We supply drones in lots to resellers, who sell them to survey, farm and inspection firms. Their customers want a load-carrying hexacopter that takes a small package or instrument over short hops and films the way. It must hold position by satellite. Resellers add their own labels and larger cameras, and they mend crash damage at the bench with ordinary hand tools, so a broken outer part should come off alone. No two leads at the flight controller may be interchangeable. A person at the aircraft and the pilot must each be able to stop the rotors, whatever the flight software does.

| Item | Target or limit |
|---|---|
| Volume | 2,000 a year |
| Factory cost, with battery | 450 US dollars at most |
| Working load | 0.5 kg, 6 minutes' hover |
| Greatest load | 2 kg, a 3-minute lift in still air |
| Full thrust with 2 kg aboard | at least 1.25 times the weight |
| Mass with battery, no load | 2.3 kg at most |
| Size, rotors turning | within a 900 mm circle, 350 mm high |
| Load's size | 100 mm wide, 60 mm fore and aft, 100 mm high, fitted while the aircraft stands on the ground |
| Camera | held level through 45° of roll each way; looks from 45° up to straight down |
| Landing | 50 N at the worst single point of ground contact |
| Weather | dry, 0 to 45 °C |

It must fit these existing things:
- our battery: four lithium-polymer cells, 14.8 V, 4,000 mAh, 42 x 26 x 148 mm, 380 g, with an XT90-S plug
- a 20 mm load strap
- the larger camera mount: four 9 mm holes on 66 x 60 mm, in a 2 mm plate

The designer's answer:

**What the loads ask**

With 2 kg aboard a 2 kg aircraft, the rotors hold 4 x 9.81 = 39 N. With 0.5 kg they hold 24.5 N. A fresh pack can briefly give 11.5 N a rotor, and this sizes the arms. It also loads everything aboard with 6 x 11.5 / 4 = 17 N a kilogram, so a tray with 2.5 kg on it pulls down with 43 N.

**1. Rotors: 240 mm propellers on a 550 mm circle**

The 900 mm circle would allow 276 mm propellers on 312 mm arms. For the same thrust, torque grows with diameter. At the motor's 0.155 N m peak they would give 47 N in all, only 1.2 times the loaded weight. Propellers of 240 mm give 9 N each, 54 N in all, or 1.38 times. Neighbours clear each other by 275 - 240 = 35 mm.

The motor is a bought 2313 outrunner of 920 rpm/V, rated at 0.10 N m. Torque follows thrust: 0.155 x 24.5 / 54 = 0.07 N m with 0.5 kg, and 0.113 N m with 2 kg. The second exceeds the rating, so 2 kg stays a short lift. The propeller sits directly on the shaft. A circlip under the lower bearing carries the lift.

**2. Six moulded arms that come off singly**

A tube arm needs a clamp, a motor mount and a controller bracket. At 12,000 arms a year, one moulding in PA6-GF30 replaces them and serves the cost aim. The beam is an 8 mm deep lattice whose side rails thicken from 2.8 to 3.8 mm toward the root. Just outside the root gusset the stress is 11.5 x 148 / (2 x 3.7 x 8² / 6) = 22 MPa, against about 100 MPa for moist nylon. Two posts reach down to the lower plate, so both plates hold the root. A pierced fin runs down under the motor pad.

**3. The lower plate is also the wiring**

A loom to six arms means many joints made by hand. Instead the lower plate is a 2 mm FR4 board with heavy copper on both faces, an XT30 socket and a throttle socket at each arm. The upper plate is plain FR4, 28 mm above. The bay between them holds the radio receiver and the power module.

Each 50 x 21 mm speed controller is tied under its arm, mostly beneath the propeller's sweep, and is rated 20 A for a 15 A motor. Its MR30 plug frees the motor.

**4. Standing astride the load**

Upright legs bolted to the plate 46 mm from the centre, just inside the side arms' sockets, would leave 2 x 46 - 14 = 78 mm between them, too little for the load. Splayed by 30°, they start there and reach skids 282 mm apart. Just under the tray they leave 130 mm.

With 50 N at a skid's tip, the 10 x 6 mm skid sees 50 x 112 / 85 = 66 MPa at the tee. The 14 x 11 mm leg sees about 40 MPa at its socket's mouth, and the bolt hole just inside weakens it further. Carbon tube would allow thinner walls, but phenolic laminate tube is cheaper, so cost decides. The skid's wall is 2 mm for that reason.

The leg's moment, 50 x 91 = 4,550 N mm, would bend a 38 mm width of the lower plate at up to 180 MPa, next to soldered sockets. Two moulded braces over each mount tie it to the top plate. The plates then take the moment as a push and a pull of about 150 N, 30 mm apart.

**5. One tray for battery, load and camera**

The tray hangs from two 10 mm tubes at 60 mm centres, on clips that straddle the 42 mm pack. Rubber grommets isolate it. Its underside is 127 mm above the ground. The load strap crosses under the battery in a 24 mm channel between two grip pads, so the load hangs under the aircraft's middle. The nose carries the four 9 mm holes for the larger camera mount.

**6. A gimbal without gears**

Hobby servos are cheap, but their gear play shows in the picture. Two hollow-shaft gimbal motors drive roll and tilt directly. Even 5 mm of imbalance in the 42 g that moves takes 0.042 x 9.81 x 0.005 = 0.002 N m, against 0.008 rated. Stops sit 5° beyond each range and protect the leads, which pass through the shafts. Four rubber balls surround the hanging unit's centre of mass. Two loose screws catch it if they tear.

**7. The compass above the current, and leads that can't be swapped**

The satellite receiver and compass stand on a mast, about 120 mm above the lower plate's copper. Slanted seats at both ends of the tube fix the heading.

The flight controller sits on dampers under the dome. Its eight sockets all differ: JST GH of 2, 3, 4, 5, 6, 7 and 8 ways, and JST SH of 6. The safety switch and the receiver's switched output each shut a gate that all six throttle signals pass.

**Making**

- Injection moulding, PA6-GF30: arms, propellers, braces, leg mounts, tees, hangers, clips, mast foot, roll arm. Brass inserts take the frame screws.
- Injection moulding, ASA or ABS: dome and ring, side panels, antenna case, controller case, camera parts. Walls have draft.
- Board shop, FR4: both plates, tray and circuit boards.
- Sawn phenolic tube: legs, skids, rails, mast.
- Routed phenolic sheet: damper plate.
- Turned aluminium: propeller nuts, with right- and left-hand threads so that drag tightens them.
- Laser cut and bent aluminium: gimbal post.
- Cut foam and pressed EPDM: skid sleeves, grip pads and end caps.
- Bought: motors, battery, radios, power module, camera board, plugs, grommets, dampers and fasteners.

**Assembly and service**

1. Solder the leads on the bench. Thread those of the mast and gimbal before their contacts get housings.
2. Fit the power module, braces and leg mounts to the lower plate, then rails, radio parts and side panels.
3. Build each arm with its motor and controller. Screw it down and plug it in.
4. Fit the top plate, mast, flight controller and dome.
5. Clamp in the legs. Hang the tray with its gimbal.
6. Strap in the battery, check each motor's direction, unplug the battery, and fit the propellers last.

An arm is held by six screws and has two plugs. The right arm shares two of its screws with the mast foot, and an aerial hangs at each of the two side arms.

**Check against the brief**

- Volume: met; 12,000 arms a year, where a hardened mould gives several hundred thousand.
- Cost: not costed; the parts list must be priced against 450 dollars. Moulded arms, the wiring plate and phenolic tube serve it.
- Hover with 0.5 kg: to be tested. Ideal power is 149 W. At an estimated 36% overall efficiency the pack gives 28 A, and 80% of its charge lasts 6.9 minutes.
- Lift with 2 kg: to be tested; 57 A on the same basis, 3.4 minutes. The motors' heat above rated torque must be worked out first.
- Thrust: 1.38 times the weight by calculation; to be tested.
- Mass: met, 2.0 kg of 2.3.
- Size: met, 790 of 900 mm across the rotors and 307 of 350 mm high.
- Load's size: met; about 125 mm high for 100, 130 mm wide for 100, and 34 mm from the centre forward to the gimbal's leads for 30.
- Camera: travel met, 45° each way in roll, 45° up and 90° down. How level it holds is to be tested. At 45° up the lens looks between the front propellers, so they show: ask the buyer.
- Landing: to be tested. The skid's 66 MPa leaves a thin margin in phenolic tube. Work out the stress at its bolt holes and the leg's, and thicken the walls if needed.
- Weather: dry use only, since the windings lie open. 45 °C is missed: the speed controller's hottest transistor is estimated at 181 °C against a limit of 150 °C. Transistors of lower resistance or a heat spreader must cut its rise above the air from 181 - 45 = 136 °C to less than 150 - 45 = 105 °C, at some cost in money or mass. To choose and size the remedy, the transistor's losses in conduction and in switching, and the heat's path through board and sleeve to the air, still have to be worked out. Measure it in the propeller's wash before release. The model has neither remedy yet. Flight time with a pack at 0 °C must be measured.
- Battery and strap: met, 49 mm between the clips at the pack's top for 42 and 24 mm slots for 20. Larger camera mount: met at 66 x 60 mm once the small gimbal is off, since its leads pass through two of the four holes.
- Single repair: missed in three places. The mast is glued at both ends and needs screwed joints. Its foot has no screws but those shared with the right arm, so it comes loose with that arm and needs its own. The gimbal's post and roll arm are threaded on the camera's leads and need slots to let these out. Other outer parts unscrew or pull off.
- Leads: met, eight different sockets.
- Stops: missed at the aircraft. The button lies inside the ring of propellers, 45 mm below them, and must move to where a hand stays clear. The pilot's stop is to be tested.
- Holding position by satellite: to be tested in flight.
- Labels: met, five flat 54 x 28 mm panels.

One hazard stays open. With 2 kg aboard there is no reserve for a lost rotor: the four balanced ones left give 36 N against 39 N, so 4 kg can fall. The manual must forbid flying a load over or near people, and the buyer has yet to be asked whether that suffices or stronger rotors are needed. Endurance is short, because the pack is fixed. Three resistors' pads on the speed controller, a shut-off in the roll arm's mould, and the gates of the leg mount and camera cradle still need settling.

design.py (build123d, millimetres) builds the pieces and their assembly, and ends with product, the parts list, where each made piece names the folder of its shop programs. Its other words: bodies: what moves as one, the first standing still; joins: how the copies of a body hold; joints: a tree, each at 0 in the pose drawn; cables: drawn only; order: each copy with the way it comes from, and how far; show: about six seconds of the product at work; carries: the load of its use; yearly: how many are made in a year; spec: the ratings, loads, sizes and flows of such a product; drives: what moves each axis; tools: tool points with their payload; balances: it walks, flies, swims or balances. Part 1 of 3:

FILE: design.py
"""Load-carrying hexacopter with a two-axis camera gimbal. The nose points to -y; arm 1 points to +x, and the arms count anticlockwise."""

import math
from functools import cache

from build123d import *


DRAFT = 1  # degrees, on moulded walls
INSIDE_R = 0.6  # in moulded corners
LOW = (Align.CENTER, Align.CENTER, Align.MIN)
HIGH = (Align.CENTER, Align.CENTER, Align.MAX)
SIDES = (1, -1)
OVER = Rot(180, 0, 0)

# Centre body
ARMS = 6
ARM_STEP = 360 / ARMS
MOTOR_R = 275
ARM_TOP = 204  # above the floor
BAY_H = 28  # between the plates
PLATE_T, BOARD_T = 2, 1.6
ROOF = ARM_TOP + PLATE_T  # upper face of the top plate
DECK = ARM_TOP - BAY_H  # upper face of the power plate
BELLY = DECK - PLATE_T  # its underside
PLATE_FLAT_R, LOBE_R, LOBE_W = 76, 109.5, 30
PLATE_INSIDE_R, PLATE_CORNER_R = 5, 2
CLEAR_M2, CLEAR_M25, CLEAR_M3, CLEAR_TAPPING = 2.3, 2.8, 3.4, 2.5
DRILL_POINT = 0.3  # of the diameter, at 118 degrees
PILOT, PILOT_DEPTH = 1.8, 8.8  # for 2.2 mm tapping screws
PANEL_R, PANEL_W, PANEL_T, PANEL_H = 72, 54, 2, BAY_H - 0.2
PANEL_SCREW, PANEL_BOSS_D, PANEL_BOSS_H = (11, 5), 5, 10  # two screws from below, inside the wall
TAIL_ANGLE = 90  # this side has no panel: the battery plug, stop button and service port stand in it
LEAD_SLOT_Y, LEAD_SLOT_L, LEAD_SLOT_W = 42, 32, 12  # in the top plate, under the dome
HATCH = (48, 30, 4)  # in the top plate: the way to the radio receiver and the battery pads
FORE_HOLE = (0, -36)  # the gimbal's command lead passes the power plate here
XT30_R, XT30_PITCH, XT30, XT30_NOSE = 68, 5, (26, 10.2, 5.2), 2  # each arm's supply socket: its pins, and its size with the plug in
XT30_PIN_D, XT30_HOLE = 1.6, 1.9
SIGNAL_SOCKET, BUS_SOCKET, SOCKET_TOP = (90, 10), (0, -62), 4.5  # throttle sockets: one on each lobe, and one for the flight controller
BUS_ARMS = (2, 3, 4, None, 5, 0, 1)  # the arm that each core of the throttle lead serves; the middle one is ground
MAIN_PAD_X, MAIN_PAD_Y = 8, 10  # battery pads
AUX_PAD_Y, AUX_PAD_XS = -55, (-9, -4, 4, 9)  # gimbal plus and minus, video minus and plus

# Standard rubber grommet in the lead's hole
LEAD_HOLE = 12  # hole in the panel
LEAD_T = 2  # panel thickness
LEAD_BORE = 8  # bore, for the cable
LEAD_OD = 16  # flange diameter
LEAD_F = 2  # flange thickness, each side
LEAD_H = 6  # height over all
LEAD_SKIN = 0  # skin that closes the bore at the outer face, 0 if open

# Arm: x is the distance from the aircraft's centre, z = 0 the face under the top plate
ARM_START, ROOT_END, WAIST_X, FLARE_X = 80.5, 117, 200, 268
NOSE_HALF, ROOT_HALF, WAIST_HALF, SHOULDER_X = 11.5, 15.5, 11.5, 97
BEAM_H, RAIL_T, RAIL_ROOT_T, RIB_T, WINDOW_R = 8, 2.8, 3.8, 2, 0.6
LATTICE_X, LATTICE_PITCH, LATTICE_NODES = 128, 24, 6
PAD_R, PAD_T, PAD_RIM, PAD_RIM_H, PAD_HOLE = 18.5, 3, 2, 2.5, 8
PAD_Z = PAD_T - BEAM_H
PAD_SLOT_Y, PAD_SLOT = 14.2, (8, 3.2)  # one on each side of the motor
PAD_BOSS_D, PAD_BOSS_H = 7, 1  # under each motor screw, so that it stops short of the windings
ROOT_SKIN, ROOT_HOLE_X, ROOT_HOLE_D = 3, 95, 10  # cored from below
INNER_SCREW, OUTER_SCREW = (84, 7.7), (103.5, 11.3)
INSERT_D, INSERT_L, INSERT_HOLE_L, BOSS_R = 3.5, 5, 6.2, 3.7  # M2.5 heat-set inserts in their standard hole
GUSSET_X, GUSSET_T, POST_X = (95, 127), 2.8, (98, 108.5)
FOOT_H, FOOT_TOP, FOOT_TOE, FOOT_T = 42, (252, 287), (255, 268), (5.2, 3.8)
FOOT_STRUT, FOOT_BAR_Z = 3.8, -25

# Motor: 2313 outrunner, z = 0 on its mounting face
MOTOR_Z = ARM_TOP + PAD_Z
MOTOR_D, MOTOR_H, MOTOR_BASE_H = 28, 25, 4
MOTOR_CROSS, MOTOR_CLOCK = (16, 19), 45  # standard 16 x 19 mm M3 cross, turned clear of the foot
STATOR_D, STATOR_H, STATOR_Z, TEETH, POLES = 23, 13, 6.2, 12, 14
AIR_GAP, MAGNET_T = 0.25, 1.3
TUBE_D, TUBE_H = 11, 20  # the base's bearing tube
BEARING_BORE, BEARING_LAND, BEARING_D, BEARING_W = 4, 5.6, 9, 4  # size 684
BEARING_ZS = (1.6, TUBE_H - BEARING_W)
BELL_Z, BELL_TOP, CAP_Z = 4.5, 23.5, 20.4
STUD_D, STUD_L, SEAT_D = 6, 7.5, 13  # M6 propeller stud
CLIP_D, CLIP_GROOVE, CLIP_T = 7, 3.2, 0.6  # DIN 6799 3.2

# Propeller: z = 0 on the motor's seat
PROP_R, HUB_D, HUB_H, HUB_BORE, BLADE_Z, CONING = 120, 15, 9, 8.9, 4, 1
BLADE_ROWS = [  # radius, leading edge, trailing edge, pitch angle, thickness
    (5, 3.8, -3.8, 0, 4), (8, 4.2, -4.6, 0, 3.8), (18, 6.5, -10, 18, 3), (30, 9.5, -19, 21, 2.6), (38, 10, -18.5, 20, 2.4),
    (55, 9.2, -14.5, 18, 2.1), (80, 7.8, -9.5, 15, 1.7), (105, 6, -5.8, 12, 1.3), (PROP_R, 4.8, -3.6, 10, 1.1)]
BLADE_LAND, BLADE_CAMBER, BLADE_STEP = 0.8, 0.04, 5
NUT_D, NUT_CAP_H, NUT_RIM_H = 15, 4.5, 1.5
NUT_SHANK_D, NUT_SHANK_L = HUB_BORE + 0.05, 8.5  # knurled, and set hot into the reamed hub, which it leaves unstressed
NUT_THREAD_L, NUT_DRILL_L = 8.7, 10.3
BLADE_ANGLES = (116, 53, 31, 132, 102, 72)

# Speed controller, under each arm
ESC_X, ESC_L, ESC_W, ESC_T = 167, 50, 21, 1.2
CAN_D, CAN_L, CAN_X, CAN_PIN_X, CAN_PITCH, CAN_LEAD_D, CAN_HOLE = 6.3, 12, -25.6, -23, 2.5, 0.6, 0.8  # bulk capacitor, lying off the board's end
SLEEVE_XS, SLEEVE_T, SLEEVE_FLANK = (CAN_X - CAN_L - 0.4, ESC_L / 2 + 2), 0.4, 4
SLEEVE_H = CAN_D + 2 * SLEEVE_T
ESC_END_X, ESC_SUPPLY_Y, ESC_SIGNAL_Y, ESC_PHASE_Y = 22, 7.3, 3.4, 7  # its wire pads
PLUG_X, PLUG_L, PLUG_W, PLUG_H, PLUG_PITCH, PLUG_KEY = 211, 16, 12.5, 5.2, 3.5, 1.2  # MR30 three-pole plug
TIE_X, TIE_W, TIE_T = 154, 2.5, 1

# Dome
SPACER_R, SPACER_H, SPACER_AF, SPACER_STUD, SPACER_CLOCK = 65.5, 6, 5, 6, 30
RING_R, RING_IN_R, RING_T, RING_LIP_H = 69.5, 50, 2, 3
RING_Z = ROOF + SPACER_H
DOME_R, DOME_H, DOME_SKIRT, DOME_KNUCKLE, DOME_WALL, DOME_FLANGE_R = 61, 48, 4, 37, 2, 69
DOME_Z = RING_Z + RING_T

# Mast and satellite antenna
MAST_X, MAST_D, MAST_BORE, MAST_L = -78, 6, 4, 84
MAST_MITRE = 30  # both ends stand on slanted seats, which give the compass its heading
MAST_FOOT_D, MAST_NECK_D, MAST_FOOT_H, MAST_SEAT_Z = 10, 8.6, 15, 5.5
MAST_FLANGE_T, MAST_EAR_R, MAST_SLIT = 3, 3.2, 2.4  # two of the arm's screws hold the foot, and the lead leaves by a slit toward the dome
HEAD_W, HEAD_R, HEAD_H, HEAD_WALL, HEAD_SPLIT = 35, 5, 9.5, 1.4, 3
SOCKET_H, SOCKET_D, SOCKET_FLOOR = 10, (8.6, 11), 1.5
HEAD_Z = ROOF + MAST_SEAT_Z + MAST_L + SOCKET_FLOOR
GPS_W, GPS_T, PATCH_W, PATCH_H = 22, 1, 18, 3.5
GPS_LUG, GPS_KEY = (4, 1.2), 1  # four lugs locate the receiver; the front one enters its notch
HEAD_SCREW, HEAD_BOSS_D = 12.2, 4.6  # two screws from below, in opposite corners

# Flight controller, under the dome
DAMPER_D, DAMPER_NECK, DAMPER_LIP_D, DAMPER_LIP_H, DAMPER_H, DAMPER_BORE = 9.5, 5, 7.5, 1.5, 6.5, 2.6
TAPE_W, TAPE_T = 14, 1
FC_DAMPER = (28, 22)
FC_PLATE_Z = ROOF + DAMPER_H
FC_Z = FC_PLATE_Z + PLATE_T + TAPE_T
FC_W, FC_L, FC_R, FC_WALL, FC_BASE_H, FC_LID_H = 46, 64, 4, 1.5, 8.5, 6.2
FC_SEAM = 0.3  # between the rims, so that the screws clamp the board between the bosses
FC_BOARD_W, FC_BOARD_L, FC_SCREW, FC_BOSS_D, FC_PILOT_DEPTH = 41, 59, (16.5, 25.5), 4.8, 7.1
FC_PEGS, FC_PEG_D, FC_PEG_L = [(14, 6), (-14, 0)], 2.8, 2.6  # in the damper plate; they fit one way round only
FC_PORTS = {  # centre, then the size of its window in the lid
    "service": ((0, 24), (12, 6.5)), "power": ((-6.5, -24.5), (11.5, 6.5)), "gimbal": ((6.5, -24.5), (10, 6.5)),
    "satellite": ((-16.5, 11.25), (6.5, 15.5)), "radio": ((16.5, 14), (6.5, 11)), "switch": ((16.5, 2.5), (6.5, 8.5)),
    "motors": ((16.5, -11.5), (6.5, 13.5)), "buzzer": ((-16.5, -6), (6.5, 8))}

# Landing gear
FOAM_D, FOAM_L = 18, 98
SKID_X, SKID_D, SKID_L = 141, 10, 246
SKID_BORE = 6  # laminate needs twice the wall of a carbon tube
SKID_Z = FOAM_D / 2
END_CAP_D, END_CAP_L, END_CAP_T = 12.4, 14, 2
FOAM_BORE, END_CAP_BORE = 9, 9.4  # both are stretched onto the skid
LEG_D, LEG_BORE, SPLAY = 14, 11, 30
LEG_SPAN = (BELLY - SKID_Z) / math.cos(math.radians(SPLAY))  # from the plate to the skid's axis
LEG_X = SKID_X - LEG_SPAN * math.sin(math.radians(SPLAY))
MOUNT_T, MOUNT_X, MOUNT_HALF, MOUNT_BOLT_XS, MOUNT_BOLT_Y = 4, (-13, 17), 19, (-4, 12), 14.5
MOUNT_D, MOUNT_L, MOUNT_FLOOR, MOUNT_CROSS = 19, 32, 9, 25
MOUNT_SLIT_Z, MOUNT_SLIT = 12, 1.2  # the pinch bolt draws the slit socket onto the leg, and the cross bolt sets the skid's heading
PINCH_Y, PINCH_Z, PINCH_SEAT, PINCH_EAR = 12, 28, 4.4, 15
BRACE_D, BRACE_WEB = 7.6, 2.6  # two braces tie each mount to the top plate
TEE_L, TEE_D, TEE_SOCKET_D, TEE_H, TEE_FLOOR, TEE_GAP = 22, 14.5, 18, 22, 6.5, 0.2
TEE_SEAT, TEE_CROSS, TEE_BOLT_X = 8.4, 14.5, 6.5
TEE_BOLTS = [(0, TEE_CROSS), (TEE_BOLT_X, 0), (-TEE_BOLT_X, 0)]  # one through the leg, two through the skid
BOLT_SEAT_D, BOLT_SEAT_H = 6, 0.8  # round the cross bolts
LEG_L = LEG_SPAN - MOUNT_FLOOR - TEE_FLOOR

# Rails and tray
RAIL_X, RAIL_Z, RAIL_D, RAIL_BORE, RAIL_L = 30, 164, 10, 8, 98  # 10 mm rails at 60 mm centres
HANGER_D, HANGER_T, HANGER_SCREW_X, HANGER_BOSS_D, HANGER_BOSS_H = 18, 3, 11, 5.2, 10
GROMMET_HOLE, GROMMET_BORE, GROMMET_D, GROMMET_LIP = 13, 9.5, 16, 1.5
TRAY_CLIP_Y, TRAY_CLIP_T, TRAY_CLIP_W = 38, 4.4, 7
GROMMET_L = HANGER_T + 2 * GROMMET_LIP
HANGER_Y = TRAY_CLIP_Y - GROMMET_L  # the clips' grommets bear on the hangers', so the tray can't shuttle
RAIL_KEEPER_Y = TRAY_CLIP_Y + GROMMET_L / 2 + 2.4  # a cross screw outside each clip keeps the rail in
TRAY_Z = 127  # underside
TRAY_TOP = TRAY_Z + PLATE_T
TRAY_HALF, TRAY_WAIST, TRAY_NOSE_Y, TRAY_TAIL_Y, TRAY_TAIL_HALF = 36, 31.5, -104, 76, 25
EAR_X, EAR_YS, EAR_R, EAR_HOLE = 33, (-107, -47), 7, 9  # damper holes for a larger gimbal
WING_X, WING_YS = 62, (-35, -12)
BATTERY_W, BATTERY_H, BATTERY_L, BATTERY_Y, BATTERY_R = 42, 26, 148, -70, 2.5
GRIP_W, GRIP_L, GRIP_T, GRIP_R, GRIP_Y = 38, 50, 2, 4, 37  # two pads; the load strap passes under the battery between them
BATTERY_Z = TRAY_TOP + GRIP_T
STRAP_Y, STRAP_W, STRAP_T, STRAP_SLOT = 26, 16, 1.2, 3
LOAD_SLOT_X, LOAD_SLOT_L = 30, 24  # for a 20 mm strap round the load, under the centre of mass
VIDEO_AT, VIDEO_SIZE = (51, -23.5), (20, 20, 13)
RADIO_Y, RADIO_TAPE_Y, RADIO_SIZE = -10, -15.5, (44, 26, 11)
POWER_Y, POWER_SIZE, POWER_SCREW, POWER_THREAD = 57, (25, 30, 13), (8, -4), 5  # screwed onto the power plate
XT90, XT90_NOSE_L, PLUG_GRIP = (21, 18, 10), 10, 0.04  # housing of an XT90 plug
SAFETY_X, SAFETY_Y, SWITCH_SIZE = 20, 67, (12, 16, 9)  # stop button and service port, on either side of the battery plug
BUZZER_PLACE, BUZZER_D, BUZZER_H = (-30, 32), 14, 7
AERIAL_D, AERIAL_TIP_D, AERIAL_SLEEVE_L, AERIAL_L = 3.5, 2.4, 18, 42

# Gimbal: the roll and tilt axes cross at CAMERA_Y, CAMERA_Z
CAMERA_Y, CAMERA_Z = -100, 97.5
CAMERA_D, CAMERA_X, CAMERA_WALL, CAMERA_END_R = 22, (-22, 3), 1.3, 4
LENS_X, LENS_D, LENS_HOOD_D, LENS_HOOD_L, LENS_FRONT, LENS_THREAD = -9, 10, 13, 11.5, 14, 8
LENS_FLUTES = 12  # on its focusing ring, which stands out of the hood
CRADLE_T, SHELF_Y, SHELF_T, SHELF_H, CRADLE_BOSS_Y = 2, 2.5, 1.6, 13, 4.8
SENSOR_W, SENSOR_T, HOLDER_H = 14, 1.6, 6.5
SENSOR_PEG, SENSOR_PEG_D = (-8.2, 4.2), 1.2  # two pegs find notches in the shelf
DRIVE_D, DRIVE_H, DRIVE_FACE_T, DRIVE_BOLT_R, DRIVE_BORE, DRIVE_SHAFT = 18, 13, 3, 6, 2.8, 4  # gimbal motors
TILT_X = CAMERA_X[1] + DRIVE_H  # the tilt motor's fixed face
CUP_X, CUP_FLOOR, TILT_CAP_H = 3.6, 2, 3.6
ROLL_RANGE, TILT_RANGE = (-45, 45), (-45, 90)  # positive tilt looks down
LUG_ANGLE, LUG_SPAN, LUG_L, OVERTRAVEL = 217, 20, 2, 5  # the tilt stop, which keeps a hand from winding up the leads
ROLL_Y, ROLL_PLATE_T = 17, 2.5  # the roll motor's turning face, behind the tilt axis
POST_Y = CAMERA_Y + ROLL_Y + DRIVE_H
POST_T, POST_W, POST_BEND_R, POST_FLANGE, POST_BOLT = 2, 18, 2, 15, (5, 10)
POST_DROP, POST_CORNER_R = 16, 2  # below the roll axis
FINGER_T, FINGER_W = 1.8, (5, 3)  # the roll stop: a finger of the roll arm meets either edge of the post
GIMBAL_MASS_Y = -86  # the centre of all that hangs on the dampers
GIMBAL_DAMPER_X, GIMBAL_DAMPER_YS = 21, (GIMBAL_MASS_Y - 10.5, GIMBAL_MASS_Y + 10.5)
KEEPER_X, KEEPER_HOLE, KEEPER_GAP = 15.5, 3.2, 1.5  # two screws hang free through the board, and catch it if the dampers tear
GIMBAL_BOARD_W, GIMBAL_BOARD_YS, GIMBAL_NOTCH = 52, (-101.5, -39), (32, 13)  # the camera and its shell's screw roll up into the notch
GIMBAL_BOARD_Y, GIMBAL_BOARD_Z = -63.5, TRAY_Z - DAMPER_H - PLATE_T  # its origin
GIMBAL_PORTS = {"supply": (-22.6, 15.6), "command": (-22.6, 6.6), "roll": (-22.6, -1), "tilt": (-1, 21.1), "camera": (9, 21.1)}  # sockets at its edges


def polar(radius, degrees):
    return radius * math.cos(math.radians(degrees)), radius * math.sin(math.radians(degrees))


def on_arm(k, x, y, z=0):
    """A point of arm k in the aircraft's frame."""
    return tuple((Rot(0, 0, k * ARM_STEP) * Pos(x, y, z)).position)


def core_pin(d, depth):
    """A moulded hole of that mean diameter, down from z = 0, with its draft."""
    lean = depth * math.tan(math.radians(0.6 * DRAFT)) / 2
    with BuildPart() as pin:
        Cone(d / 2 - lean, d / 2 + lean, depth, align=HIGH)
    return pin.part


def lead_in(d, size=0.4):
    """The chamfer at the mouth of a bore that runs down from z = 0."""
    with BuildPart() as mouth:
        Cone(d / 2 - size, d / 2 + size, 2 * size, align=HIGH)
    return mouth.part


def sector(radius, start, end):
    """A slice of a disc between two angles."""
    with BuildSketch() as wedge:
        with BuildLine():
            Polyline(polar(radius, start), (0, 0), polar(radius, end))
            CenterArc((0, 0), radius, start, end - start)
        make_face()
    return wedge.sketch


def corners(x, y):
    return [(i * x, j * y) for i in SIDES for j in SIDES]


ARM_TOP_HOLES = [(x, s * y) for x, y in (INNER_SCREW, OUTER_SCREW) for s in SIDES]
ARM_FOOT_HOLES = ARM_TOP_HOLES[2:]
MOTOR_HOLES = [polar(MOTOR_CROSS[k % 2] / 2, MOTOR_CLOCK + 90 * k) for k in range(4)]
SPACERS = [polar(SPACER_R, SPACER_CLOCK + 90 * k) for k in range(4)]
PANEL_AT = [Rot(0, 0, a - 90) * Pos(0, PANEL_R, DECK) for a in (ARM_STEP * (k + 0.5) for k in range(ARMS)) if a != TAIL_ANGLE]
PANEL_BOSSES = [(s * PANEL_SCREW[0], -PANEL_SCREW[1]) for s in SIDES]
PANEL_SCREWS = [tuple((at * Pos(p)).position)[:2] for at in PANEL_AT for p in PANEL_BOSSES]
BRACES = corners(LEG_X + sum(MOUNT_BOLT_XS) / 2, MOUNT_BOLT_Y)
BRACE_HOLES = [(x - sum(MOUNT_BOLT_XS) / 2, 0) for x in MOUNT_BOLT_XS]
MOUNT_BOLTS = [(x + u, y) for x, y in BRACES for u, _ in BRACE_HOLES]
MAST_EARS = [(-MAST_X - INNER_SCREW[0], s * INNER_SCREW[1]) for s in SIDES]
ROOF_SCREWS = [on_arm(k, *p)[:2] for k in range(ARMS) for p in ARM_TOP_HOLES if k != ARMS // 2 or p[0] != INNER_SCREW[0]] + MOUNT_BOLTS
POWER_SCREWS = [(s * POWER_SCREW[0], POWER_SCREW[1]) for s in SIDES]
BELLY_SCREWS = [on_arm(k, *p)[:2] for k in range(ARMS) for p in ARM_FOOT_HOLES] + [(x, POWER_Y + y) for x, y in POWER_SCREWS]
XT30_PINS = [(XT30_R, s * XT30_PITCH / 2) for s in SIDES]  # minus, plus
CAN_PINS = [(CAN_PIN_X, s * CAN_PITCH / 2) for s in SIDES]  # plus, minus
GIMBAL_KEEPERS = [(s * KEEPER_X, GIMBAL_MASS_Y) for s in SIDES]
HANGERS = corners(RAIL_X, HANGER_Y)
HANGER_SCREWS = [(x + s * HANGER_SCREW_X, y) for x, y in HANGERS for s in SIDES]
TRAY_CLIPS = corners(RAIL_X, TRAY_CLIP_Y)
GIMBAL_DAMPERS = [(s * GIMBAL_DAMPER_X, y) for y in GIMBAL_DAMPER_YS for s in SIDES]
POST_BOLTS = [(s * POST_BOLT[0], POST_Y + POST_BOLT[1]) for s in SIDES]
DRIVE_HOLES = [(0, s * DRIVE_BOLT_R) for s in SIDES]
TOP_PLATE_HOLES = ([(p, CLEAR_M25) for p in ROOF_SCREWS + SPACERS + [(MAST_X + x, y) for x, y in MAST_EARS]]
                   + [(p, DAMPER_NECK) for p in corners(*FC_DAMPER)])
HEAD_SCREWS = [(s * HEAD_SCREW, s * HEAD_SCREW) for s in SIDES]
POWER_PLATE_HOLES = ([(p, CLEAR_M25) for p in BELLY_SCREWS + MOUNT_BOLTS] + [(p, CLEAR_TAPPING) for p in HANGER_SCREWS + PANEL_SCREWS]
                     + [(FORE_HOLE, LEAD_HOLE)])
GIMBAL_BOARD_HOLES = [((x, y - GIMBAL_BOARD_Y), d) for places, d in ((GIMBAL_DAMPERS, DAMPER_NECK), (POST_BOLTS, CLEAR_M2), (GIMBAL_KEEPERS, KEEPER_HOLE))
                      for x, y in places]


# Centre body

def plate_outline():
    """Six-lobed outline of both plates."""
    with BuildSketch() as outline:
        RegularPolygon(PLATE_FLAT_R, ARMS, major_radius=False)
        with PolarLocations(LOBE_R / 2, ARMS):
            Rectangle(LOBE_R, LOBE_W)
        fillet([v for v in outline.vertices() if math.hypot(v.X, v.Y) < LOBE_R], PLATE_INSIDE_R)
        fillet([v for v in outline.vertices() if math.hypot(v.X, v.Y) > LOBE_R], PLATE_CORNER_R)
    return outline.sketch


def top_plate_outline():
    with BuildSketch() as outline:
        add(plate_outline())
        with Locations(*[(0, s * LEAD_SLOT_Y) for s in SIDES]):
            SlotOverall(LEAD_SLOT_L, LEAD_SLOT_W, mode=Mode.SUBTRACT)
        RectangleRounded(*HATCH, mode=Mode.SUBTRACT)
    return outline.sketch


def board(outline, holes, thickness=PLATE_T):
    with BuildPart() as plate:
        extrude(outline, amount=thickness)
        for place, d in holes:
            with Locations(place):
                Hole(d / 2)
    return plate.part


def make_top_plate():
    return board(top_plate_outline(), TOP_PLATE_HOLES)


def make_power_plate():
    return board(plate_outline(), POWER_PLATE_HOLES + [(on_arm(k, *p)[:2], XT30_HOLE) for k in range(ARMS) for p in XT30_PINS])


def make_supply_plug():
    """An XT30 board socket with its plug in; x is the distance from the aircraft's centre, and z = 0 the plate."""
    with BuildPart() as plug:
        with Locations((XT30_R - XT30_NOSE, 0, 0)):
            Box(*XT30, align=(Align.MIN, Align.CENTER, Align.MIN))
        chamfer(plug.edges().filter_by(Axis.X).group_by(Axis.Y)[0], PLUG_KEY)  # the key
        with Locations(*XT30_PINS):
            Cylinder(XT30_PIN_D / 2, PLATE_T + 0.5, align=HIGH)
    return plug.part


def make_lead_grommet():
    with BuildPart() as grommet:
        with Locations((0, 0, LEAD_F / 2), (0, 0, -LEAD_T - LEAD_F / 2)):
            Cylinder(LEAD_OD / 2, LEAD_F)
        fillet(grommet.edges(), 0.4 * LEAD_F)
        with Locations((0, 0, -LEAD_T / 2)):
            Cylinder(LEAD_HOLE / 2, LEAD_T)  # the groove that the panel sits in
        with Locations((0, 0, LEAD_F - LEAD_SKIN)):
            Cylinder(LEAD_BORE / 2, LEAD_H - LEAD_SKIN, align=(Align.CENTER, Align.CENTER, Align.MAX), mode=Mode.SUBTRACT)
        rims = grommet.edges().filter_by(GeomType.CIRCLE).filter_by(lambda e: abs(e.radius - LEAD_BORE / 2) < 0.01).sort_by(Axis.Z)
        fillet(rims[:1] if LEAD_SKIN else rims, 0.2 * LEAD_F)
    return grommet.part


def make_side_panel():
    """z = 0 stands on the power plate, and y points outward."""
    with BuildPart() as panel:
        with BuildSketch():
            RectangleRounded(PANEL_W, PANEL_T, 0.8)
        extrude(amount=PANEL_H, taper=0.6 * DRAFT)
        with BuildSketch():  # a boss for each screw, tied to the wall by a rib
            with Locations(*PANEL_BOSSES):
                Circle(PANEL_BOSS_D / 2)
                Rectangle(0.6 * PANEL_T, PANEL_SCREW[1], align=(Align.CENTER, Align.MIN))
        extrude(amount=PANEL_BOSS_H, taper=0.6 * DRAFT)
        with Locations(*[Pos(p) * OVER for p in PANEL_BOSSES]):
            add(core_pin(PILOT, PILOT_DEPTH), mode=Mode.SUBTRACT)
    return panel.part


def make_gear_brace():
    """Two hollow posts and a web between the plates: the leg's moment goes into both as a push and a pull."""
    lean = BAY_H * math.tan(math.radians(0.6 * DRAFT))
    with BuildPart() as brace:
        with BuildSketch():
            Rectangle(BRACE_HOLES[1][0] - BRACE_HOLES[0][0], BRACE_WEB)
        extrude(amount=BAY_H, taper=0.6 * DRAFT)
        with Locations(*BRACE_HOLES):
            Cone(BRACE_D / 2, BRACE_D / 2 - lean, BAY_H, align=LOW)
            Cone(1.6, 1.35, BAY_H, align=LOW, mode=Mode.SUBTRACT)
        with Locations(*[at for x, y in BRACE_HOLES for at in (Pos(x, y, BAY_H), Pos(x, y) * OVER)]):
            add(core_pin(INSERT_D, INSERT_HOLE_L), mode=Mode.SUBTRACT)
    return brace.part


def arm_half_width(x):
    """Of the beam, whose flank is two arcs that meet at the waist."""
    far, half = (ROOT_END, ROOT_HALF) if x < WAIST_X else (FLARE_X, math.sqrt(PAD_R ** 2 - (MOTOR_R - FLARE_X) ** 2))
    rise = half - WAIST_HALF
    radius = ((far - WAIST_X) ** 2 + rise ** 2) / (2 * rise)
    return WAIST_HALF + radius - math.sqrt(radius ** 2 - (x - WAIST_X) ** 2)


def rail_thickness(x):
    """The beam's two rails thicken from the waist to the root."""
    return RAIL_T + (RAIL_ROOT_T - RAIL_T) * max(0, (WAIST_X - x) / (WAIST_X - ROOT_END))


def arm_outline():
    flank = lambda *xs: [(x, -arm_half_width(x)) for x in xs]
    with BuildSketch() as outline:
        with BuildLine():
            Polyline((ARM_START, 0), (ARM_START, -NOSE_HALF), (SHOULDER_X, -ROOT_HALF), (ROOT_END, -ROOT_HALF))
            ThreePointArc(*flank(ROOT_END, (ROOT_END + WAIST_X) / 2, WAIST_X))
            ThreePointArc(*flank(WAIST_X, (WAIST_X + FLARE_X) / 2, FLARE_X))
            ThreePointArc(*flank(FLARE_X), (MOTOR_R, -PAD_R), (MOTOR_R + PAD_R, 0))
            mirror(about=Plane.XZ)
        make_face()
        fillet(outline.vertices().group_by(Axis.X)[0].filter_by(lambda v: abs(v.Y) > 1), 3)
    return outline.sketch


def lattice_windows():
    """The openings between the spine, the diagonals and the two rails."""
    node = lambda k: (LATTICE_X + k * LATTICE_PITCH, 0)
    edge = lambda x, side: (x, side * (arm_half_width(x) - rail_thickness(x) + RIB_T / 2))
    rail = lambda k, side: edge(LATTICE_X + (k - 0.5) * LATTICE_PITCH, side)
    last, pad = LATTICE_NODES - 1, MOTOR_R - PAD_R
    cells = [[node(last - 1), rail(last, -1), node(last), rail(last, 1)]]  # the motor's leads rise through this one
    for side in SIDES:
        cells += [[(rail(0, side)[0], 0), node(0), rail(0, side)], [rail(last, side), node(last), edge(pad + 3, side)],
                  [node(last), (pad + 1.3, 0), edge(pad + 3, side)]]
        cells += [[rail(k, side), node(k), rail(k + 1, side)] for k in range(last)]
        cells += [[node(k), node(k + 1), rail(k + 1, side)] for k in range(last - 1)]
    windows = []
    for cell in cells:
        with BuildSketch() as window:
            Polygon(*cell, align=None)
            offset(amount=-RIB_T / 2, kind=Kind.INTERSECTION)
            fillet(window.vertices(), WINDOW_R)
        windows.append(window.face())
    return windows


def foot_windows():
    """The two openings of the foot, drawn in x and z."""
    with BuildSketch() as windows:
        Polygon((FOOT_TOE[0], -FOOT_H), (FOOT_TOE[1], -FOOT_H), (FOOT_TOP[1], -BEAM_H), (FOOT_TOP[0], -BEAM_H), align=None)
        offset(amount=-FOOT_STRUT, kind=Kind.INTERSECTION)
        with Locations((MOTOR_R, FOOT_BAR_Z)):
            Rectangle(4 * PAD_R, FOOT_STRUT, mode=Mode.SUBTRACT)
        fillet(windows.vertices(), 1.5)
    return windows.sketch


@cache
def make_arm():
    underside = Plane.XY.offset(-BEAM_H)
    rim_z = PAD_Z + PAD_RIM_H
    with BuildPart() as arm:
        extrude(underside * arm_outline(), amount=BEAM_H, dir=(0, 0, 1), taper=DRAFT)
        with BuildSketch(Plane.XZ):  # the beam's top falls to the pad's rim
            Polygon((WAIST_X, 0), (MOTOR_R - PAD_R, rim_z), (MOTOR_R + 2 * PAD_R, rim_z), (MOTOR_R + 2 * PAD_R, 1), (WAIST_X, 1), align=None)
        extrude(amount=2 * PAD_R, both=True, mode=Mode.SUBTRACT)
        for window in lattice_windows():
            extrude(window, amount=BEAM_H, dir=(0, 0, -1), taper=DRAFT, mode=Mode.SUBTRACT)
        # Motor pad
        with BuildSketch(Plane.XY.offset(PAD_Z)):
            with Locations((MOTOR_R, 0)):
                Circle(PAD_R - PAD_RIM - 0.3)
        extrude(amount=BEAM_H, taper=-5, mode=Mode.SUBTRACT)
        with Locations((MOTOR_R, 0, PAD_Z)):
            Hole(PAD_HOLE / 2, PAD_T)
        with BuildSketch(Plane.XY.offset(PAD_Z)):
            with Locations(*[(MOTOR_R, s * PAD_SLOT_Y) for s in SIDES]):
                SlotOverall(*PAD_SLOT)
        extrude(amount=-PAD_T, taper=DRAFT, mode=Mode.SUBTRACT)
        with Locations(*[(MOTOR_R + x, y, -BEAM_H) for x, y in MOTOR_HOLES]):
            Cone(PAD_BOSS_D / 2 - 0.1, PAD_BOSS_D / 2, PAD_BOSS_H, align=HIGH)
        with Locations(*[(MOTOR_R + x, y, PAD_Z) for x, y in MOTOR_HOLES]):
            Hole(CLEAR_M3 / 2, PAD_T + PAD_BOSS_H)
        # Root: a cored box with a boss round each insert
        add(root_pocket(), mode=Mode.SUBTRACT)
        with Locations(*[(x, y, -BEAM_H) for x, y in ARM_FOOT_HOLES]):
            Cone(BOSS_R, BOSS_R + 0.1, BEAM_H - ROOT_SKIN + 0.5, align=LOW)
        with Locations(*[(x, y, -BEAM_H) for x, y in ARM_TOP_HOLES[:2]]):
            Cone(BOSS_R - 0.5, BOSS_R - 0.4, BEAM_H - ROOT_SKIN + 0.5, align=LOW)
        with Locations((ROOT_HOLE_X, 0, 0)):
            Hole(ROOT_HOLE_D / 2, ROOT_SKIN)
        # Two posts down to the power plate, each with a curved gusset
        with Locations(*[(x, y, -BEAM_H) for x, y in ARM_FOOT_HOLES]):
            Cone(BOSS_R - 0.25, BOSS_R, BAY_H - BEAM_H, align=HIGH)
        add(root_gussets())
        with Locations(*[Pos(p) for p in ARM_TOP_HOLES], *[Pos(x, y, -BAY_H) * OVER for x, y in ARM_FOOT_HOLES]):
            add(core_pin(INSERT_D, INSERT_HOLE_L), mode=Mode.SUBTRACT)
        with Locations(*[(x, y, -BEAM_H) for x, y in ARM_FOOT_HOLES]):  # the posts are hollow from end to end
            Cone(1.55, 1.35, BAY_H - BEAM_H - INSERT_HOLE_L, align=HIGH, mode=Mode.SUBTRACT)
            Cone(1.35, 1.4, BEAM_H - INSERT_HOLE_L, align=LOW, mode=Mode.SUBTRACT)
        add(arm_foot())
    return arm.part


def root_pocket():
    with BuildPart() as pocket:
        with BuildSketch(Plane.XY.offset(-BEAM_H)):
            with Locations((ROOT_END - RAIL_T, 0)):
                RectangleRounded(ROOT_END - INNER_SCREW[0] - RAIL_T - 2, 2 * (OUTER_SCREW[1] - 1), 1.5, align=(Align.MAX, Align.CENTER))
        extrude(amount=BEAM_H - ROOT_SKIN, taper=DRAFT)
    return pocket.part


def root_gussets():
    outer = arm_half_width(GUSSET_X[1]) - 0.1
    lean = (BAY_H - BEAM_H) * math.tan(math.radians(DRAFT))
    with BuildPart() as gussets:
        with BuildSketch(Plane.XZ):
            with BuildLine():
                Polyline((GUSSET_X[1], -BEAM_H), (GUSSET_X[0], -BEAM_H), (POST_X[0], -BAY_H), (POST_X[1], -BAY_H))
                RadiusArc((POST_X[1], -BAY_H), (GUSSET_X[1], -BEAM_H), BAY_H - BEAM_H + 3)
            make_face()
        extrude(amount=ROOT_HALF, both=True)
        with BuildSketch(Plane.YZ):
            Polygon((outer - GUSSET_T, -BEAM_H), (outer - GUSSET_T + lean, -BAY_H), (outer - lean, -BAY_H), (outer, -BEAM_H), align=None)
            mirror(about=Plane.YZ)
        extrude(amount=WAIST_X, dir=(1, 0, 0), mode=Mode.INTERSECT)
    return gussets.part


def foot_piercings():
    with BuildPart() as piercings:
        extrude(Plane.XZ.offset(-FOOT_T[0]) * foot_windows(), amount=2 * FOOT_T[0], dir=(0, -1, 0), taper=DRAFT)
    return piercings.part


def arm_foot():
    with BuildPart() as foot:
        for z, (x0, x1), thickness in zip((-BEAM_H, -FOOT_H), (FOOT_TOP, FOOT_TOE), FOOT_T):
            with BuildSketch(Plane.XY.offset(z)):
                with Locations(((x0 + x1) / 2, 0)):
                    RectangleRounded(x1 - x0, thickness, 1)
        loft(ruled=True)
        add(foot_piercings(), mode=Mode.SUBTRACT)
    return foot.part


# Dome and mast

def make_dome_ring():
    lip = DOME_R - DOME_WALL - 0.3  # pilots the dome
    with BuildPart() as ring:
        with BuildSketch(Plane.XZ):
            Polygon((RING_IN_R, 0), (RING_R, 0), (RING_R - 0.1, RING_T), (lip, RING_T), (lip - 0.3, RING_T + RING_LIP_H), (lip - 1.6, RING_T + RING_LIP_H),
                    (lip - 1.8, RING_T), (RING_IN_R + 0.1, RING_T), align=None)
        revolve(axis=Axis.Z)
        with Locations(*SPACERS):
            Hole(CLEAR_M25 / 2)
    return ring.part


def make_dome():
    """A skirt, a knuckle and a crown, each running into the next."""
    across, rise = DOME_R - DOME_KNUCKLE, DOME_H - DOME_SKIRT - DOME_KNUCKLE
    crown = DOME_KNUCKLE + (across ** 2 + rise ** 2) / (2 * rise)
    blend = math.degrees(math.asin((crown - DOME_KNUCKLE - rise) / (crown - DOME_KNUCKLE)))
    knuckle = lambda inset, angle: Vector(across, DOME_SKIRT) + Vector(polar(DOME_KNUCKLE - inset, angle))
    with BuildPart() as dome:
        with BuildSketch(Plane.XZ) as section:
            with BuildLine():
                for inset in (0, DOME_WALL):
                    RadiusArc(knuckle(inset, 2 * DRAFT), knuckle(inset, blend), inset - DOME_KNUCKLE)
                    RadiusArc(knuckle(inset, blend), (0, DOME_H - inset), inset - crown)
                Line((0, DOME_H), (0, DOME_H - DOME_WALL))
                Polyline(knuckle(0, 2 * DRAFT), (DOME_R + 0.15, DOME_WALL), (DOME_FLANGE_R - 0.05, DOME_WALL), (DOME_FLANGE_R, 0),
                         (DOME_R + 0.2 - DOME_WALL, 0), knuckle(DOME_WALL, 2 * DRAFT))
            make_face()
            fillet(section.vertices().sort_by_distance((DOME_R, DOME_WALL))[0], INSIDE_R)
        revolve(axis=Axis.Z)
        with Locations(*SPACERS):
            Hole(CLEAR_M25 / 2)
    return dome.part


def tube(outside, bore, length):
    with BuildPart() as piece:
        with BuildSketch():
            Circle(outside / 2)
            Circle(bore / 2, mode=Mode.SUBTRACT)
        extrude(amount=length)
    return piece.part


def mitre(z):
    """The slant of the mast's ends and seats, which rises toward +x."""
    return Plane((0, 0, z), z_dir=(-math.sin(math.radians(MAST_MITRE)), 0, math.cos(math.radians(MAST_MITRE))))


def make_mast():
    with BuildPart() as mast:
        with Locations((0, 0, -MAST_D)):
            add(tube(MAST_D, MAST_BORE, MAST_L + 2 * MAST_D))
        split(bisect_by=mitre(0), keep=Keep.TOP)
        split(bisect_by=mitre(MAST_L), keep=Keep.BOTTOM)
    return mast.part


def mast_seat(z, mouth):
    """The bore for one end of the mast, from its slanted floor at z to its mouth."""
    way = math.copysign(1, mouth - z)
    with BuildPart() as seat:
        with Locations(Plane((0, 0, mouth), z_dir=(0, 0, way))):
            Cone(MAST_D / 2 + 0.02, MAST_D / 2 + 0.13, abs(mouth - z) + MAST_D / 3, align=HIGH)
            add(lead_in(MAST_D + 0.2, 0.3))
        split(bisect_by=mitre(z), keep=Keep.TOP if way > 0 else Keep.BOTTOM)
    return seat.part


MAST_NECK_TOP = MAST_FOOT_H - 7


def mast_slit():
    with BuildPart() as slit:
        with BuildSketch():
            with Locations((MAST_FOOT_D / 4, 0)):
                SlotCenterToCenter(MAST_FOOT_D / 2, MAST_SLIT)
        extrude(amount=MAST_FOOT_H, taper=-0.6 * DRAFT)
    return slit.part


def make_mast_foot():
    knob, neck = MAST_FOOT_D / 2, MAST_NECK_D / 2
    with BuildPart() as foot:
        with BuildSketch() as flange:
            Circle(knob + 0.5)
            for ear in MAST_EARS:
                SlotCenterPoint(Vector(ear) / 2, ear, 2 * MAST_EAR_R)
            fillet(flange.vertices().filter_by(lambda v: abs(v.Y) < 0.1 and v.X < 0), 1)
        extrude(amount=MAST_FLANGE_T, taper=DRAFT)
        with BuildSketch(Plane.XZ):
            Polygon((0, MAST_FLANGE_T), (knob, MAST_FLANGE_T), (neck, MAST_FLANGE_T + 0.8), (neck, MAST_NECK_TOP - 1.5), (knob, MAST_NECK_TOP),
                    (knob - 0.1, MAST_FOOT_H - 1.5), (knob - 0.9, MAST_FOOT_H), (0, MAST_FOOT_H), align=None)
        revolve(axis=Axis.Z)
        add([mast_seat(MAST_SEAT_Z, MAST_FOOT_H), mast_slit()], mode=Mode.SUBTRACT)
        with Locations(*MAST_EARS):
            Hole(CLEAR_M25 / 2)
    return foot.part


def make_antenna_base():
    lip = HEAD_W - 2 * HEAD_WALL - 0.3
    with BuildPart() as base:
        with BuildSketch(Plane.XY.offset(HEAD_WALL)):
            RectangleRounded(HEAD_W, HEAD_W, HEAD_R)
        extrude(amount=-HEAD_WALL, taper=5)
        with BuildSketch(Plane.XY.offset(HEAD_WALL)):  # the lip that takes the lid
            RectangleRounded(lip, lip, HEAD_R - HEAD_WALL)
            RectangleRounded(lip - 2.2, lip - 2.2, HEAD_R - HEAD_WALL - 1.1, mode=Mode.SUBTRACT)
        extrude(amount=HEAD_SPLIT - HEAD_WALL)
        with Locations(*[(x, y, HEAD_WALL) for x, y in corners(GPS_W / 2 - 3, GPS_W / 2 - 3)]):  # seats of the receiver
            Cylinder(1.2, HEAD_SPLIT - HEAD_WALL, align=LOW)
        with BuildSketch(Plane.XY.offset(HEAD_WALL)):
            for side in range(4):
                with PolarLocations(GPS_W / 2 + 0.1 - GPS_KEY * (side == 0), 1, 90 * (side - 1)):
                    Rectangle(*GPS_LUG[::-1], align=(Align.MIN, Align.CENTER))
        extrude(amount=HEAD_SPLIT - HEAD_WALL + GPS_T, taper=DRAFT)
        Cone(SOCKET_D[0] / 2, SOCKET_D[1] / 2, SOCKET_H, align=HIGH)
        add(mast_seat(-SOCKET_FLOOR, -SOCKET_H), mode=Mode.SUBTRACT)
        Hole(MAST_BORE / 2)
        with Locations(*HEAD_SCREWS):
            Hole(CLEAR_TAPPING / 2)
    return base.part


def make_antenna_lid():
    height = HEAD_H - HEAD_WALL
    with BuildPart() as lid:
        with BuildSketch():
            RectangleRounded(HEAD_W, HEAD_W, HEAD_R)
        extrude(amount=height, taper=2 * DRAFT)
        fillet(lid.faces().sort_by(Axis.Z)[-1].edges(), 1.5)
        with BuildSketch():
            RectangleRounded(HEAD_W - 2 * HEAD_WALL, HEAD_W - 2 * HEAD_WALL, HEAD_R - HEAD_WALL)
        extrude(amount=height - HEAD_WALL, taper=2 * DRAFT, mode=Mode.SUBTRACT)
        fillet(lid.faces().filter_by(Plane.XY).sort_by(Axis.Z)[-2].edges(), INSIDE_R)
        with Locations(*HEAD_SCREWS):
            Cone(HEAD_BOSS_D / 2 - 0.1, HEAD_BOSS_D / 2, height - HEAD_WALL, align=LOW)
        with Locations(*[Pos(p) * OVER for p in HEAD_SCREWS]):
            add(core_pin(PILOT, height - HEAD_WALL), mode=Mode.SUBTRACT)
    return lid.part


def make_satellite_receiver():
    with BuildPart() as receiver:
        with BuildSketch():
            RectangleRounded(GPS_W, GPS_W, 2)
            with Locations((0, -GPS_W / 2)):  # marks the front
                Rectangle(GPS_LUG[0] + 0.2, 2 * GPS_KEY, mode=Mode.SUBTRACT)
        extrude(amount=GPS_T)
        with BuildSketch(Plane.XY.offset(GPS_T)):  # ceramic patch
            RectangleRounded(PATCH_W, PATCH_W, 2.5)
        extrude(amount=PATCH_H)
    return receiver.part


# Landing gear

LEG_PLANE = Plane((0, 0, 0), x_dir=(0, 1, 0), z_dir=(math.sin(math.radians(SPLAY)), 0, -math.cos(math.radians(SPLAY))))  # z runs down the leg


MOUNT_FACE = Plane(LEG_PLANE.location.inverse())  # the plate's underside, seen from the leg
MOUNT_HOLES = [(x, s * MOUNT_BOLT_Y) for x in MOUNT_BOLT_XS for s in SIDES]
MOUNT_SEAT = MOUNT_D / 2 + BOLT_SEAT_H

def make_leg_mount(drilled=True):
    """z runs down the leg from the plate's underside, and x along the skid."""
    slant = math.radians(SPLAY)
    lean = math.tan(math.radians(DRAFT))
    with BuildPart() as mount:
        with Locations((0, 0, MOUNT_L)):  # socket
            Cone(MOUNT_D / 2 + lean * (MOUNT_L + MOUNT_FLOOR) / 2, MOUNT_D / 2 - 0.1, MOUNT_L + MOUNT_FLOOR, align=HIGH)
        # A rib on each side seats the cross bolt, and a third makes the ears of the pinch bolt
        for y, width, length in ((0, 2 * MOUNT_SEAT - 0.3, BOLT_SEAT_D + 1), (PINCH_EAR / 2, 2 * PINCH_SEAT - 0.2, PINCH_EAR)):
            for z, grow in ((MOUNT_L, 0), (-MOUNT_FLOOR, lean * (MOUNT_L + MOUNT_FLOOR))):
                with BuildSketch(Plane.XY.offset(z)):
                    with Locations((0, y)):
                        RectangleRounded(width + grow * 1.1, length + 2 * grow, 0.6)
            loft(ruled=True)
        split(bisect_by=MOUNT_FACE, keep=Keep.BOTTOM)
        for depth in (0, MOUNT_T):  # flange, with its edges drawn along the leg
            with BuildSketch(MOUNT_FACE.offset(-depth)):
                with Locations((sum(MOUNT_X) / 2 + depth * math.tan(slant), 0)):
                    RectangleRounded(MOUNT_X[1] - MOUNT_X[0] - depth / 10, 2 * MOUNT_HALF - depth / 10, 3)
        loft(ruled=True)
        with Locations((0, 0, MOUNT_FLOOR)):  # the leg's seat, cored small, and a smaller core above it
            Cone(LEG_D / 2 - 0.6, LEG_D / 2 - 0.3, MOUNT_L - MOUNT_FLOOR, align=LOW, mode=Mode.SUBTRACT)
            Cone(LEG_BORE / 2 + 0.1, LEG_BORE / 2 + 0.4, 2 * MOUNT_FLOOR, align=HIGH, mode=Mode.SUBTRACT)
        with Locations((0, 0, MOUNT_L)):
            add(lead_in(LEG_D, 0.6), mode=Mode.SUBTRACT)
        with BuildSketch(Plane.XY.offset(MOUNT_SLIT_Z)):
            Rectangle(MOUNT_SLIT, PINCH_EAR + 1, align=(Align.CENTER, Align.MIN))
        extrude(amount=MOUNT_L - MOUNT_SLIT_Z, taper=-0.6 * DRAFT, mode=Mode.SUBTRACT)
        if drilled:
            with Locations((0, 0, MOUNT_FLOOR)):  # the seat is reamed to the leg's size, and ends in the drill's point
                Cylinder(LEG_D / 2, MOUNT_L - MOUNT_FLOOR, align=LOW, mode=Mode.SUBTRACT)
                Cone(0, LEG_D / 2, DRILL_POINT * LEG_D, align=HIGH, mode=Mode.SUBTRACT)
            with Locations(Plane.YZ.shift_origin((0, 0, MOUNT_CROSS)), Plane.YZ.shift_origin((0, PINCH_Y, PINCH_Z))):
                Hole(CLEAR_M25 / 2)
            with Locations(*[MOUNT_FACE.location * Pos(p) for p in MOUNT_HOLES]):
                Hole(CLEAR_M25 / 2, MOUNT_T)
    return mount.part


LEG_HOLES = (MOUNT_CROSS - MOUNT_FLOOR, LEG_L + TEE_FLOOR - TEE_CROSS)


def make_leg():
    with BuildPart() as leg:
        add(tube(LEG_D, LEG_BORE, LEG_L))
        with Locations(Plane.YZ.shift_origin((0, 0, LEG_HOLES[0])), Plane.XZ.shift_origin((0, 0, LEG_HOLES[1]))):
            Hole(CLEAR_M25 / 2)
    return leg.part


def tee_bores(reach):
    """The seats of the skid (along x) and of the leg (along y)."""
    with BuildPart() as bores:
        Cylinder(SKID_D / 2, 2 * reach, rotation=(0, 90, 0))
        with Locations(Plane.ZX.offset(TEE_FLOOR)):
            Cylinder(LEG_D / 2, reach, align=LOW)
        with Locations(Plane.ZX):
            Cone(SKID_D / 2 - 1, LEG_BORE / 2 - 0.5, TEE_FLOOR, align=LOW)
    return bores.part


def make_tee_half():
    with BuildPart() as tee:
        Cylinder(TEE_D / 2, TEE_L + 2, rotation=(0, 90, 0))
        with BuildSketch():
            Polygon((0, 0), (TEE_D / 2 - 0.4, 0), (TEE_SOCKET_D / 2, TEE_FLOOR - 1), (TEE_SOCKET_D / 2, TEE_H + 1), (0, TEE_H + 1), align=None)
        revolve(axis=Axis.Y)
        with BuildSketch(Plane.XY.offset(TEE_GAP)):  # draft on the three ends
            with Locations((0, TEE_H)):
                Rectangle(TEE_L, TEE_H + TEE_D, align=(Align.CENTER, Align.MAX))
        extrude(amount=TEE_SOCKET_D, taper=DRAFT, mode=Mode.INTERSECT)
        with Locations(*[(x, y, TEE_GAP) for x, y in TEE_BOLTS]):  # a flat seat for each bolt
            Cone(BOLT_SEAT_D / 2 + 0.3, BOLT_SEAT_D / 2, TEE_SEAT - TEE_GAP, align=LOW)
        with Locations((*TEE_BOLTS[0], TEE_SEAT)):
            Cone(BOLT_SEAT_D / 2 + 0.5, BOLT_SEAT_D / 2 + 0.8, 1, align=LOW, mode=Mode.SUBTRACT)
        add(tee_bores(TEE_H), mode=Mode.SUBTRACT)
        with Locations(*TEE_BOLTS):
            Hole(CLEAR_M25 / 2)
    return tee.part


SKID_HOLES = [SKID_L / 2 + s * TEE_BOLT_X for s in SIDES]


def make_skid():
    with BuildPart() as skid:
        add(tube(SKID_D, SKID_BORE, SKID_L))
        with Locations(*[Plane.YZ.shift_origin((0, 0, z)) for z in SKID_HOLES]):
            Hole(CLEAR_M25 / 2)
    return skid.part


def make_foam_sleeve():
    return tube(FOAM_D, FOAM_BORE, FOAM_L)


def make_end_cap():
    with BuildPart() as cap:
        Cone(END_CAP_D / 2, END_CAP_D / 2 - 0.15, END_CAP_L, align=LOW)
        fillet(cap.edges().sort_by(Axis.Z)[-1], 1.5)
        Cylinder(END_CAP_BORE / 2, END_CAP_L - END_CAP_T, align=LOW, mode=Mode.SUBTRACT)
        with Locations(OVER):
            add(lead_in(END_CAP_BORE, 0.5), mode=Mode.SUBTRACT)
    return cap.part


# Rails and tray

RAIL_HOLES = [RAIL_L / 2 + s * RAIL_KEEPER_Y for s in SIDES]


def make_rail():
    with BuildPart() as rail:
        add(tube(RAIL_D, RAIL_BORE, RAIL_L))
        with Locations(*[Plane.YZ.shift_origin((0, 0, z)) for z in RAIL_HOLES]):
            Hole(CLEAR_M2 / 2)
    return rail.part


def make_rail_hanger():
    """The rail runs along y through the origin."""
    top = BELLY - RAIL_Z
    with BuildPart() as hanger:
        with BuildSketch(Plane.XZ):
            Circle(HANGER_D / 2)
            with Locations((0, top)):
                Rectangle(2 * HANGER_SCREW_X, HANGER_BOSS_H - 0.5, align=(Align.CENTER, Align.MAX))
            Circle(GROMMET_HOLE / 2, mode=Mode.SUBTRACT)
        extrude(amount=HANGER_T / 2, both=True)
        with Locations(*[(s * HANGER_SCREW_X, 0, top) for s in SIDES]):
            Cylinder(HANGER_BOSS_D / 2, HANGER_BOSS_H, align=HIGH)
            add(core_pin(PILOT, PILOT_DEPTH), mode=Mode.SUBTRACT)
    return hanger.part


def make_grommet():
    with BuildPart() as grommet:
        Cylinder(GROMMET_D / 2, GROMMET_L)
        fillet(grommet.edges().filter_by(GeomType.CIRCLE), 1)
        Cylinder(GROMMET_D, HANGER_T, mode=Mode.SUBTRACT)
        Cylinder(GROMMET_HOLE / 2, HANGER_T)
        Hole(GROMMET_BORE / 2)
    return grommet.part


def make_tray_clip():
    """The rail runs along y through the origin, gripped by the eye's grommet."""
    drop = RAIL_Z - TRAY_TOP
    with BuildPart() as clip:
        with BuildSketch(Plane.XZ) as side:
            Circle(HANGER_D / 2)
            Rectangle(TRAY_CLIP_W, drop + 1, align=(Align.CENTER, Align.MAX))
            fillet([v for v in side.vertices() if -HANGER_D < v.Y < 0], 4)
        extrude(amount=TRAY_CLIP_T / 2, both=True, taper=DRAFT)
        split(bisect_by=Plane.XY.offset(-drop), keep=Keep.TOP)
        with Locations(Plane.XZ.offset(HANGER_T / 2), Plane.ZX.offset(HANGER_T / 2)):  # thinned for the grommet's lips
            Cylinder(HANGER_D / 2 + 0.1, TRAY_CLIP_T, align=LOW, mode=Mode.SUBTRACT)
        with Locations(Plane.XZ):
            Hole(GROMMET_HOLE / 2)
        with Locations(Pos(0, 0, -drop) * OVER):
            add(core_pin(PILOT, PILOT_DEPTH), mode=Mode.SUBTRACT)
    return clip.part


STRAP_SLOTS = corners((BATTERY_W + STRAP_T) / 2, STRAP_Y)
TRAY_HOLES = ([((s * EAR_X, y), EAR_HOLE) for y in EAR_YS for s in SIDES] + [(p, DAMPER_NECK) for p in GIMBAL_DAMPERS]
              + [(p, CLEAR_TAPPING) for p in TRAY_CLIPS] + [(p, CLEAR_M2) for p in GIMBAL_KEEPERS])


def tray_outline():
    front, back = EAR_YS
    shoulder = TRAY_CLIP_Y + 6
    with BuildSketch() as outline:
        with BuildLine():
            Polyline((0, TRAY_TAIL_Y), (TRAY_TAIL_HALF, TRAY_TAIL_Y), (TRAY_HALF, shoulder), (TRAY_HALF, back))
            ThreePointArc((TRAY_HALF, back), (TRAY_WAIST, (front + back) / 2), (TRAY_HALF, front))
            Line((TRAY_HALF, front), (EAR_X, front - 5))
            RadiusArc((EAR_X, front - 5), (0, TRAY_NOSE_Y), -75)
            mirror(about=Plane.YZ)
        make_face()
        with Locations(*[(s * EAR_X, y) for y in EAR_YS for s in SIDES]):
            Circle(EAR_R)
        with Locations((WING_X / 2, sum(WING_YS) / 2)):  # carries the video transmitter
            Rectangle(WING_X, WING_YS[1] - WING_YS[0])
        outline_corners = [v for v in outline.vertices() if abs(v.X) > 1]
        fillet(outline_corners, 2)
        with Locations(*STRAP_SLOTS):
            SlotOverall(STRAP_W + STRAP_SLOT + 1, STRAP_SLOT, rotation=90, mode=Mode.SUBTRACT)
        with Locations(*[(s * LOAD_SLOT_X, 0) for s in SIDES]):
            SlotOverall(LOAD_SLOT_L, STRAP_SLOT, rotation=90, mode=Mode.SUBTRACT)
    return outline.sketch


def make_tray():
    return board(tray_outline(), TRAY_HOLES)


def make_grip_pad():
    with BuildPart() as pad:
        with BuildSketch():
            RectangleRounded(GRIP_W, GRIP_L, GRIP_R)
        extrude(amount=GRIP_T)
    return pad.part


def make_battery():
    with BuildPart() as battery:
        Box(BATTERY_W, BATTERY_L, BATTERY_H, align=(Align.CENTER, Align.MIN, Align.MIN))
        fillet(battery.edges(), BATTERY_R)
    return battery.part


def make_battery_strap():
    """Drawn tight round the battery and the tray; z = 0 is the tray's underside."""
    height = BATTERY_Z + BATTERY_H - TRAY_Z
    with BuildPart() as strap:
        with BuildSketch(Plane.XZ):
            with Locations((0, height / 2)):
                RectangleRounded(BATTERY_W + 2 * STRAP_T, height + 2 * STRAP_T, 1 + STRAP_T)
                RectangleRounded(BATTERY_W, height, 0.9, mode=Mode.SUBTRACT)
        extrude(amount=STRAP_W / 2, both=True)
    return strap.part


# Rotor drive: the parts of the bought motor, the propeller and its nut

def make_motor_base():
    with BuildPart() as base:
        Cylinder(MOTOR_D / 2, MOTOR_BASE_H, align=LOW)
        chamfer(base.edges().sort_by(Axis.Z)[0], 1)
        with PolarLocations(10, 4):  # air openings between the four spokes
            Hole(2.6)
        with Locations((-MOTOR_D / 2, 0, 1)):  # the leads leave toward the arm
            Box(10, 7.6, MOTOR_BASE_H, align=LOW, mode=Mode.SUBTRACT)
        Cylinder(TUBE_D / 2, TUBE_H, align=LOW)
        Hole(BEARING_D / 2 - 0.7)
        Cylinder(BEARING_D / 2, BEARING_ZS[0] + BEARING_W, align=LOW, mode=Mode.SUBTRACT)
        with Locations((0, 0, TUBE_H)):
            Hole(BEARING_D / 2, BEARING_W)
        with Locations(*MOTOR_HOLES):
            Hole(1.5)
    return base.part


def stator_stack(outside, bore, height):
    """Twelve teeth with pole shoes, on a hub."""
    with BuildPart() as stack:
        with BuildSketch():
            Circle(outside / 2)
            Circle(outside / 2 - 0.7, mode=Mode.SUBTRACT)
            with PolarLocations(outside / 2, TEETH, 180 / TEETH):
                Rectangle(3, outside / 16, mode=Mode.SUBTRACT)
            with PolarLocations(outside / 4 - 0.2, TEETH):
                Rectangle(outside / 2 - 0.4, outside / 16)
            Circle(bore / 2 + 1.1)
            Circle(bore / 2, mode=Mode.SUBTRACT)
        extrude(amount=height)
    return stack.part


def stator_coils(outside, bore, height, overhang):
    """A coil on each tooth, joined underneath by the ring of their leads."""
    inner, outer = bore / 2 + 1.15, outside / 2 - 1.1
    half = lambda r: r * math.tan(math.pi / TEETH) - 0.15
    with BuildPart() as coil:
        with BuildSketch(Plane.XY.offset(-overhang)):
            Polygon((inner, -half(inner)), (outer, -half(outer)), (outer, half(outer)), (inner, half(inner)), align=None)
        extrude(amount=height + 2 * overhang)
        chamfer(coil.edges().filter_by(lambda e: abs(e.tangent_at().X) > 0.5), overhang / 2)
        Box(outside, outside / 16, height, align=LOW, mode=Mode.SUBTRACT)
    with BuildPart() as coils:
        with PolarLocations(0, TEETH):
            add(coil.part)
        with Locations((0, 0, 0.1 - overhang)):
            add(tube(2 * inner + 1.6, 2 * inner + 0.4, 0.5))
    return coils.part


def make_motor_stator():
    return stator_stack(STATOR_D, TUBE_D, STATOR_H)


def make_motor_windings():
    return stator_coils(STATOR_D, TUBE_D, STATOR_H, 1.2)


def make_motor_bearing_inner():
    return tube(BEARING_LAND, BEARING_BORE, BEARING_W)


def make_motor_bearing_outer():
    """With its balls and shields."""
    with BuildPart() as ring:
        add(tube(BEARING_D, BEARING_LAND + 0.1, BEARING_W))
        for z in (0, BEARING_W - 0.3):
            with Locations((0, 0, z)):
                Cylinder(BEARING_D / 2 - 0.7, 0.3, align=LOW, mode=Mode.SUBTRACT)
    return ring.part


MAGNET_BACK_D = STATOR_D + 2 * (AIR_GAP + MAGNET_T)


def make_motor_magnets():
    with BuildPart() as magnets:
        with BuildSketch():
            Circle(MAGNET_BACK_D / 2)
            Circle(MAGNET_BACK_D / 2 - MAGNET_T, mode=Mode.SUBTRACT)
            with PolarLocations(MAGNET_BACK_D / 2 - MAGNET_T, POLES):  # gaps, down to the bed of glue
                Rectangle(2 * MAGNET_T - 0.6, 1.2, mode=Mode.SUBTRACT)
        extrude(amount=STATOR_H)
    return magnets.part
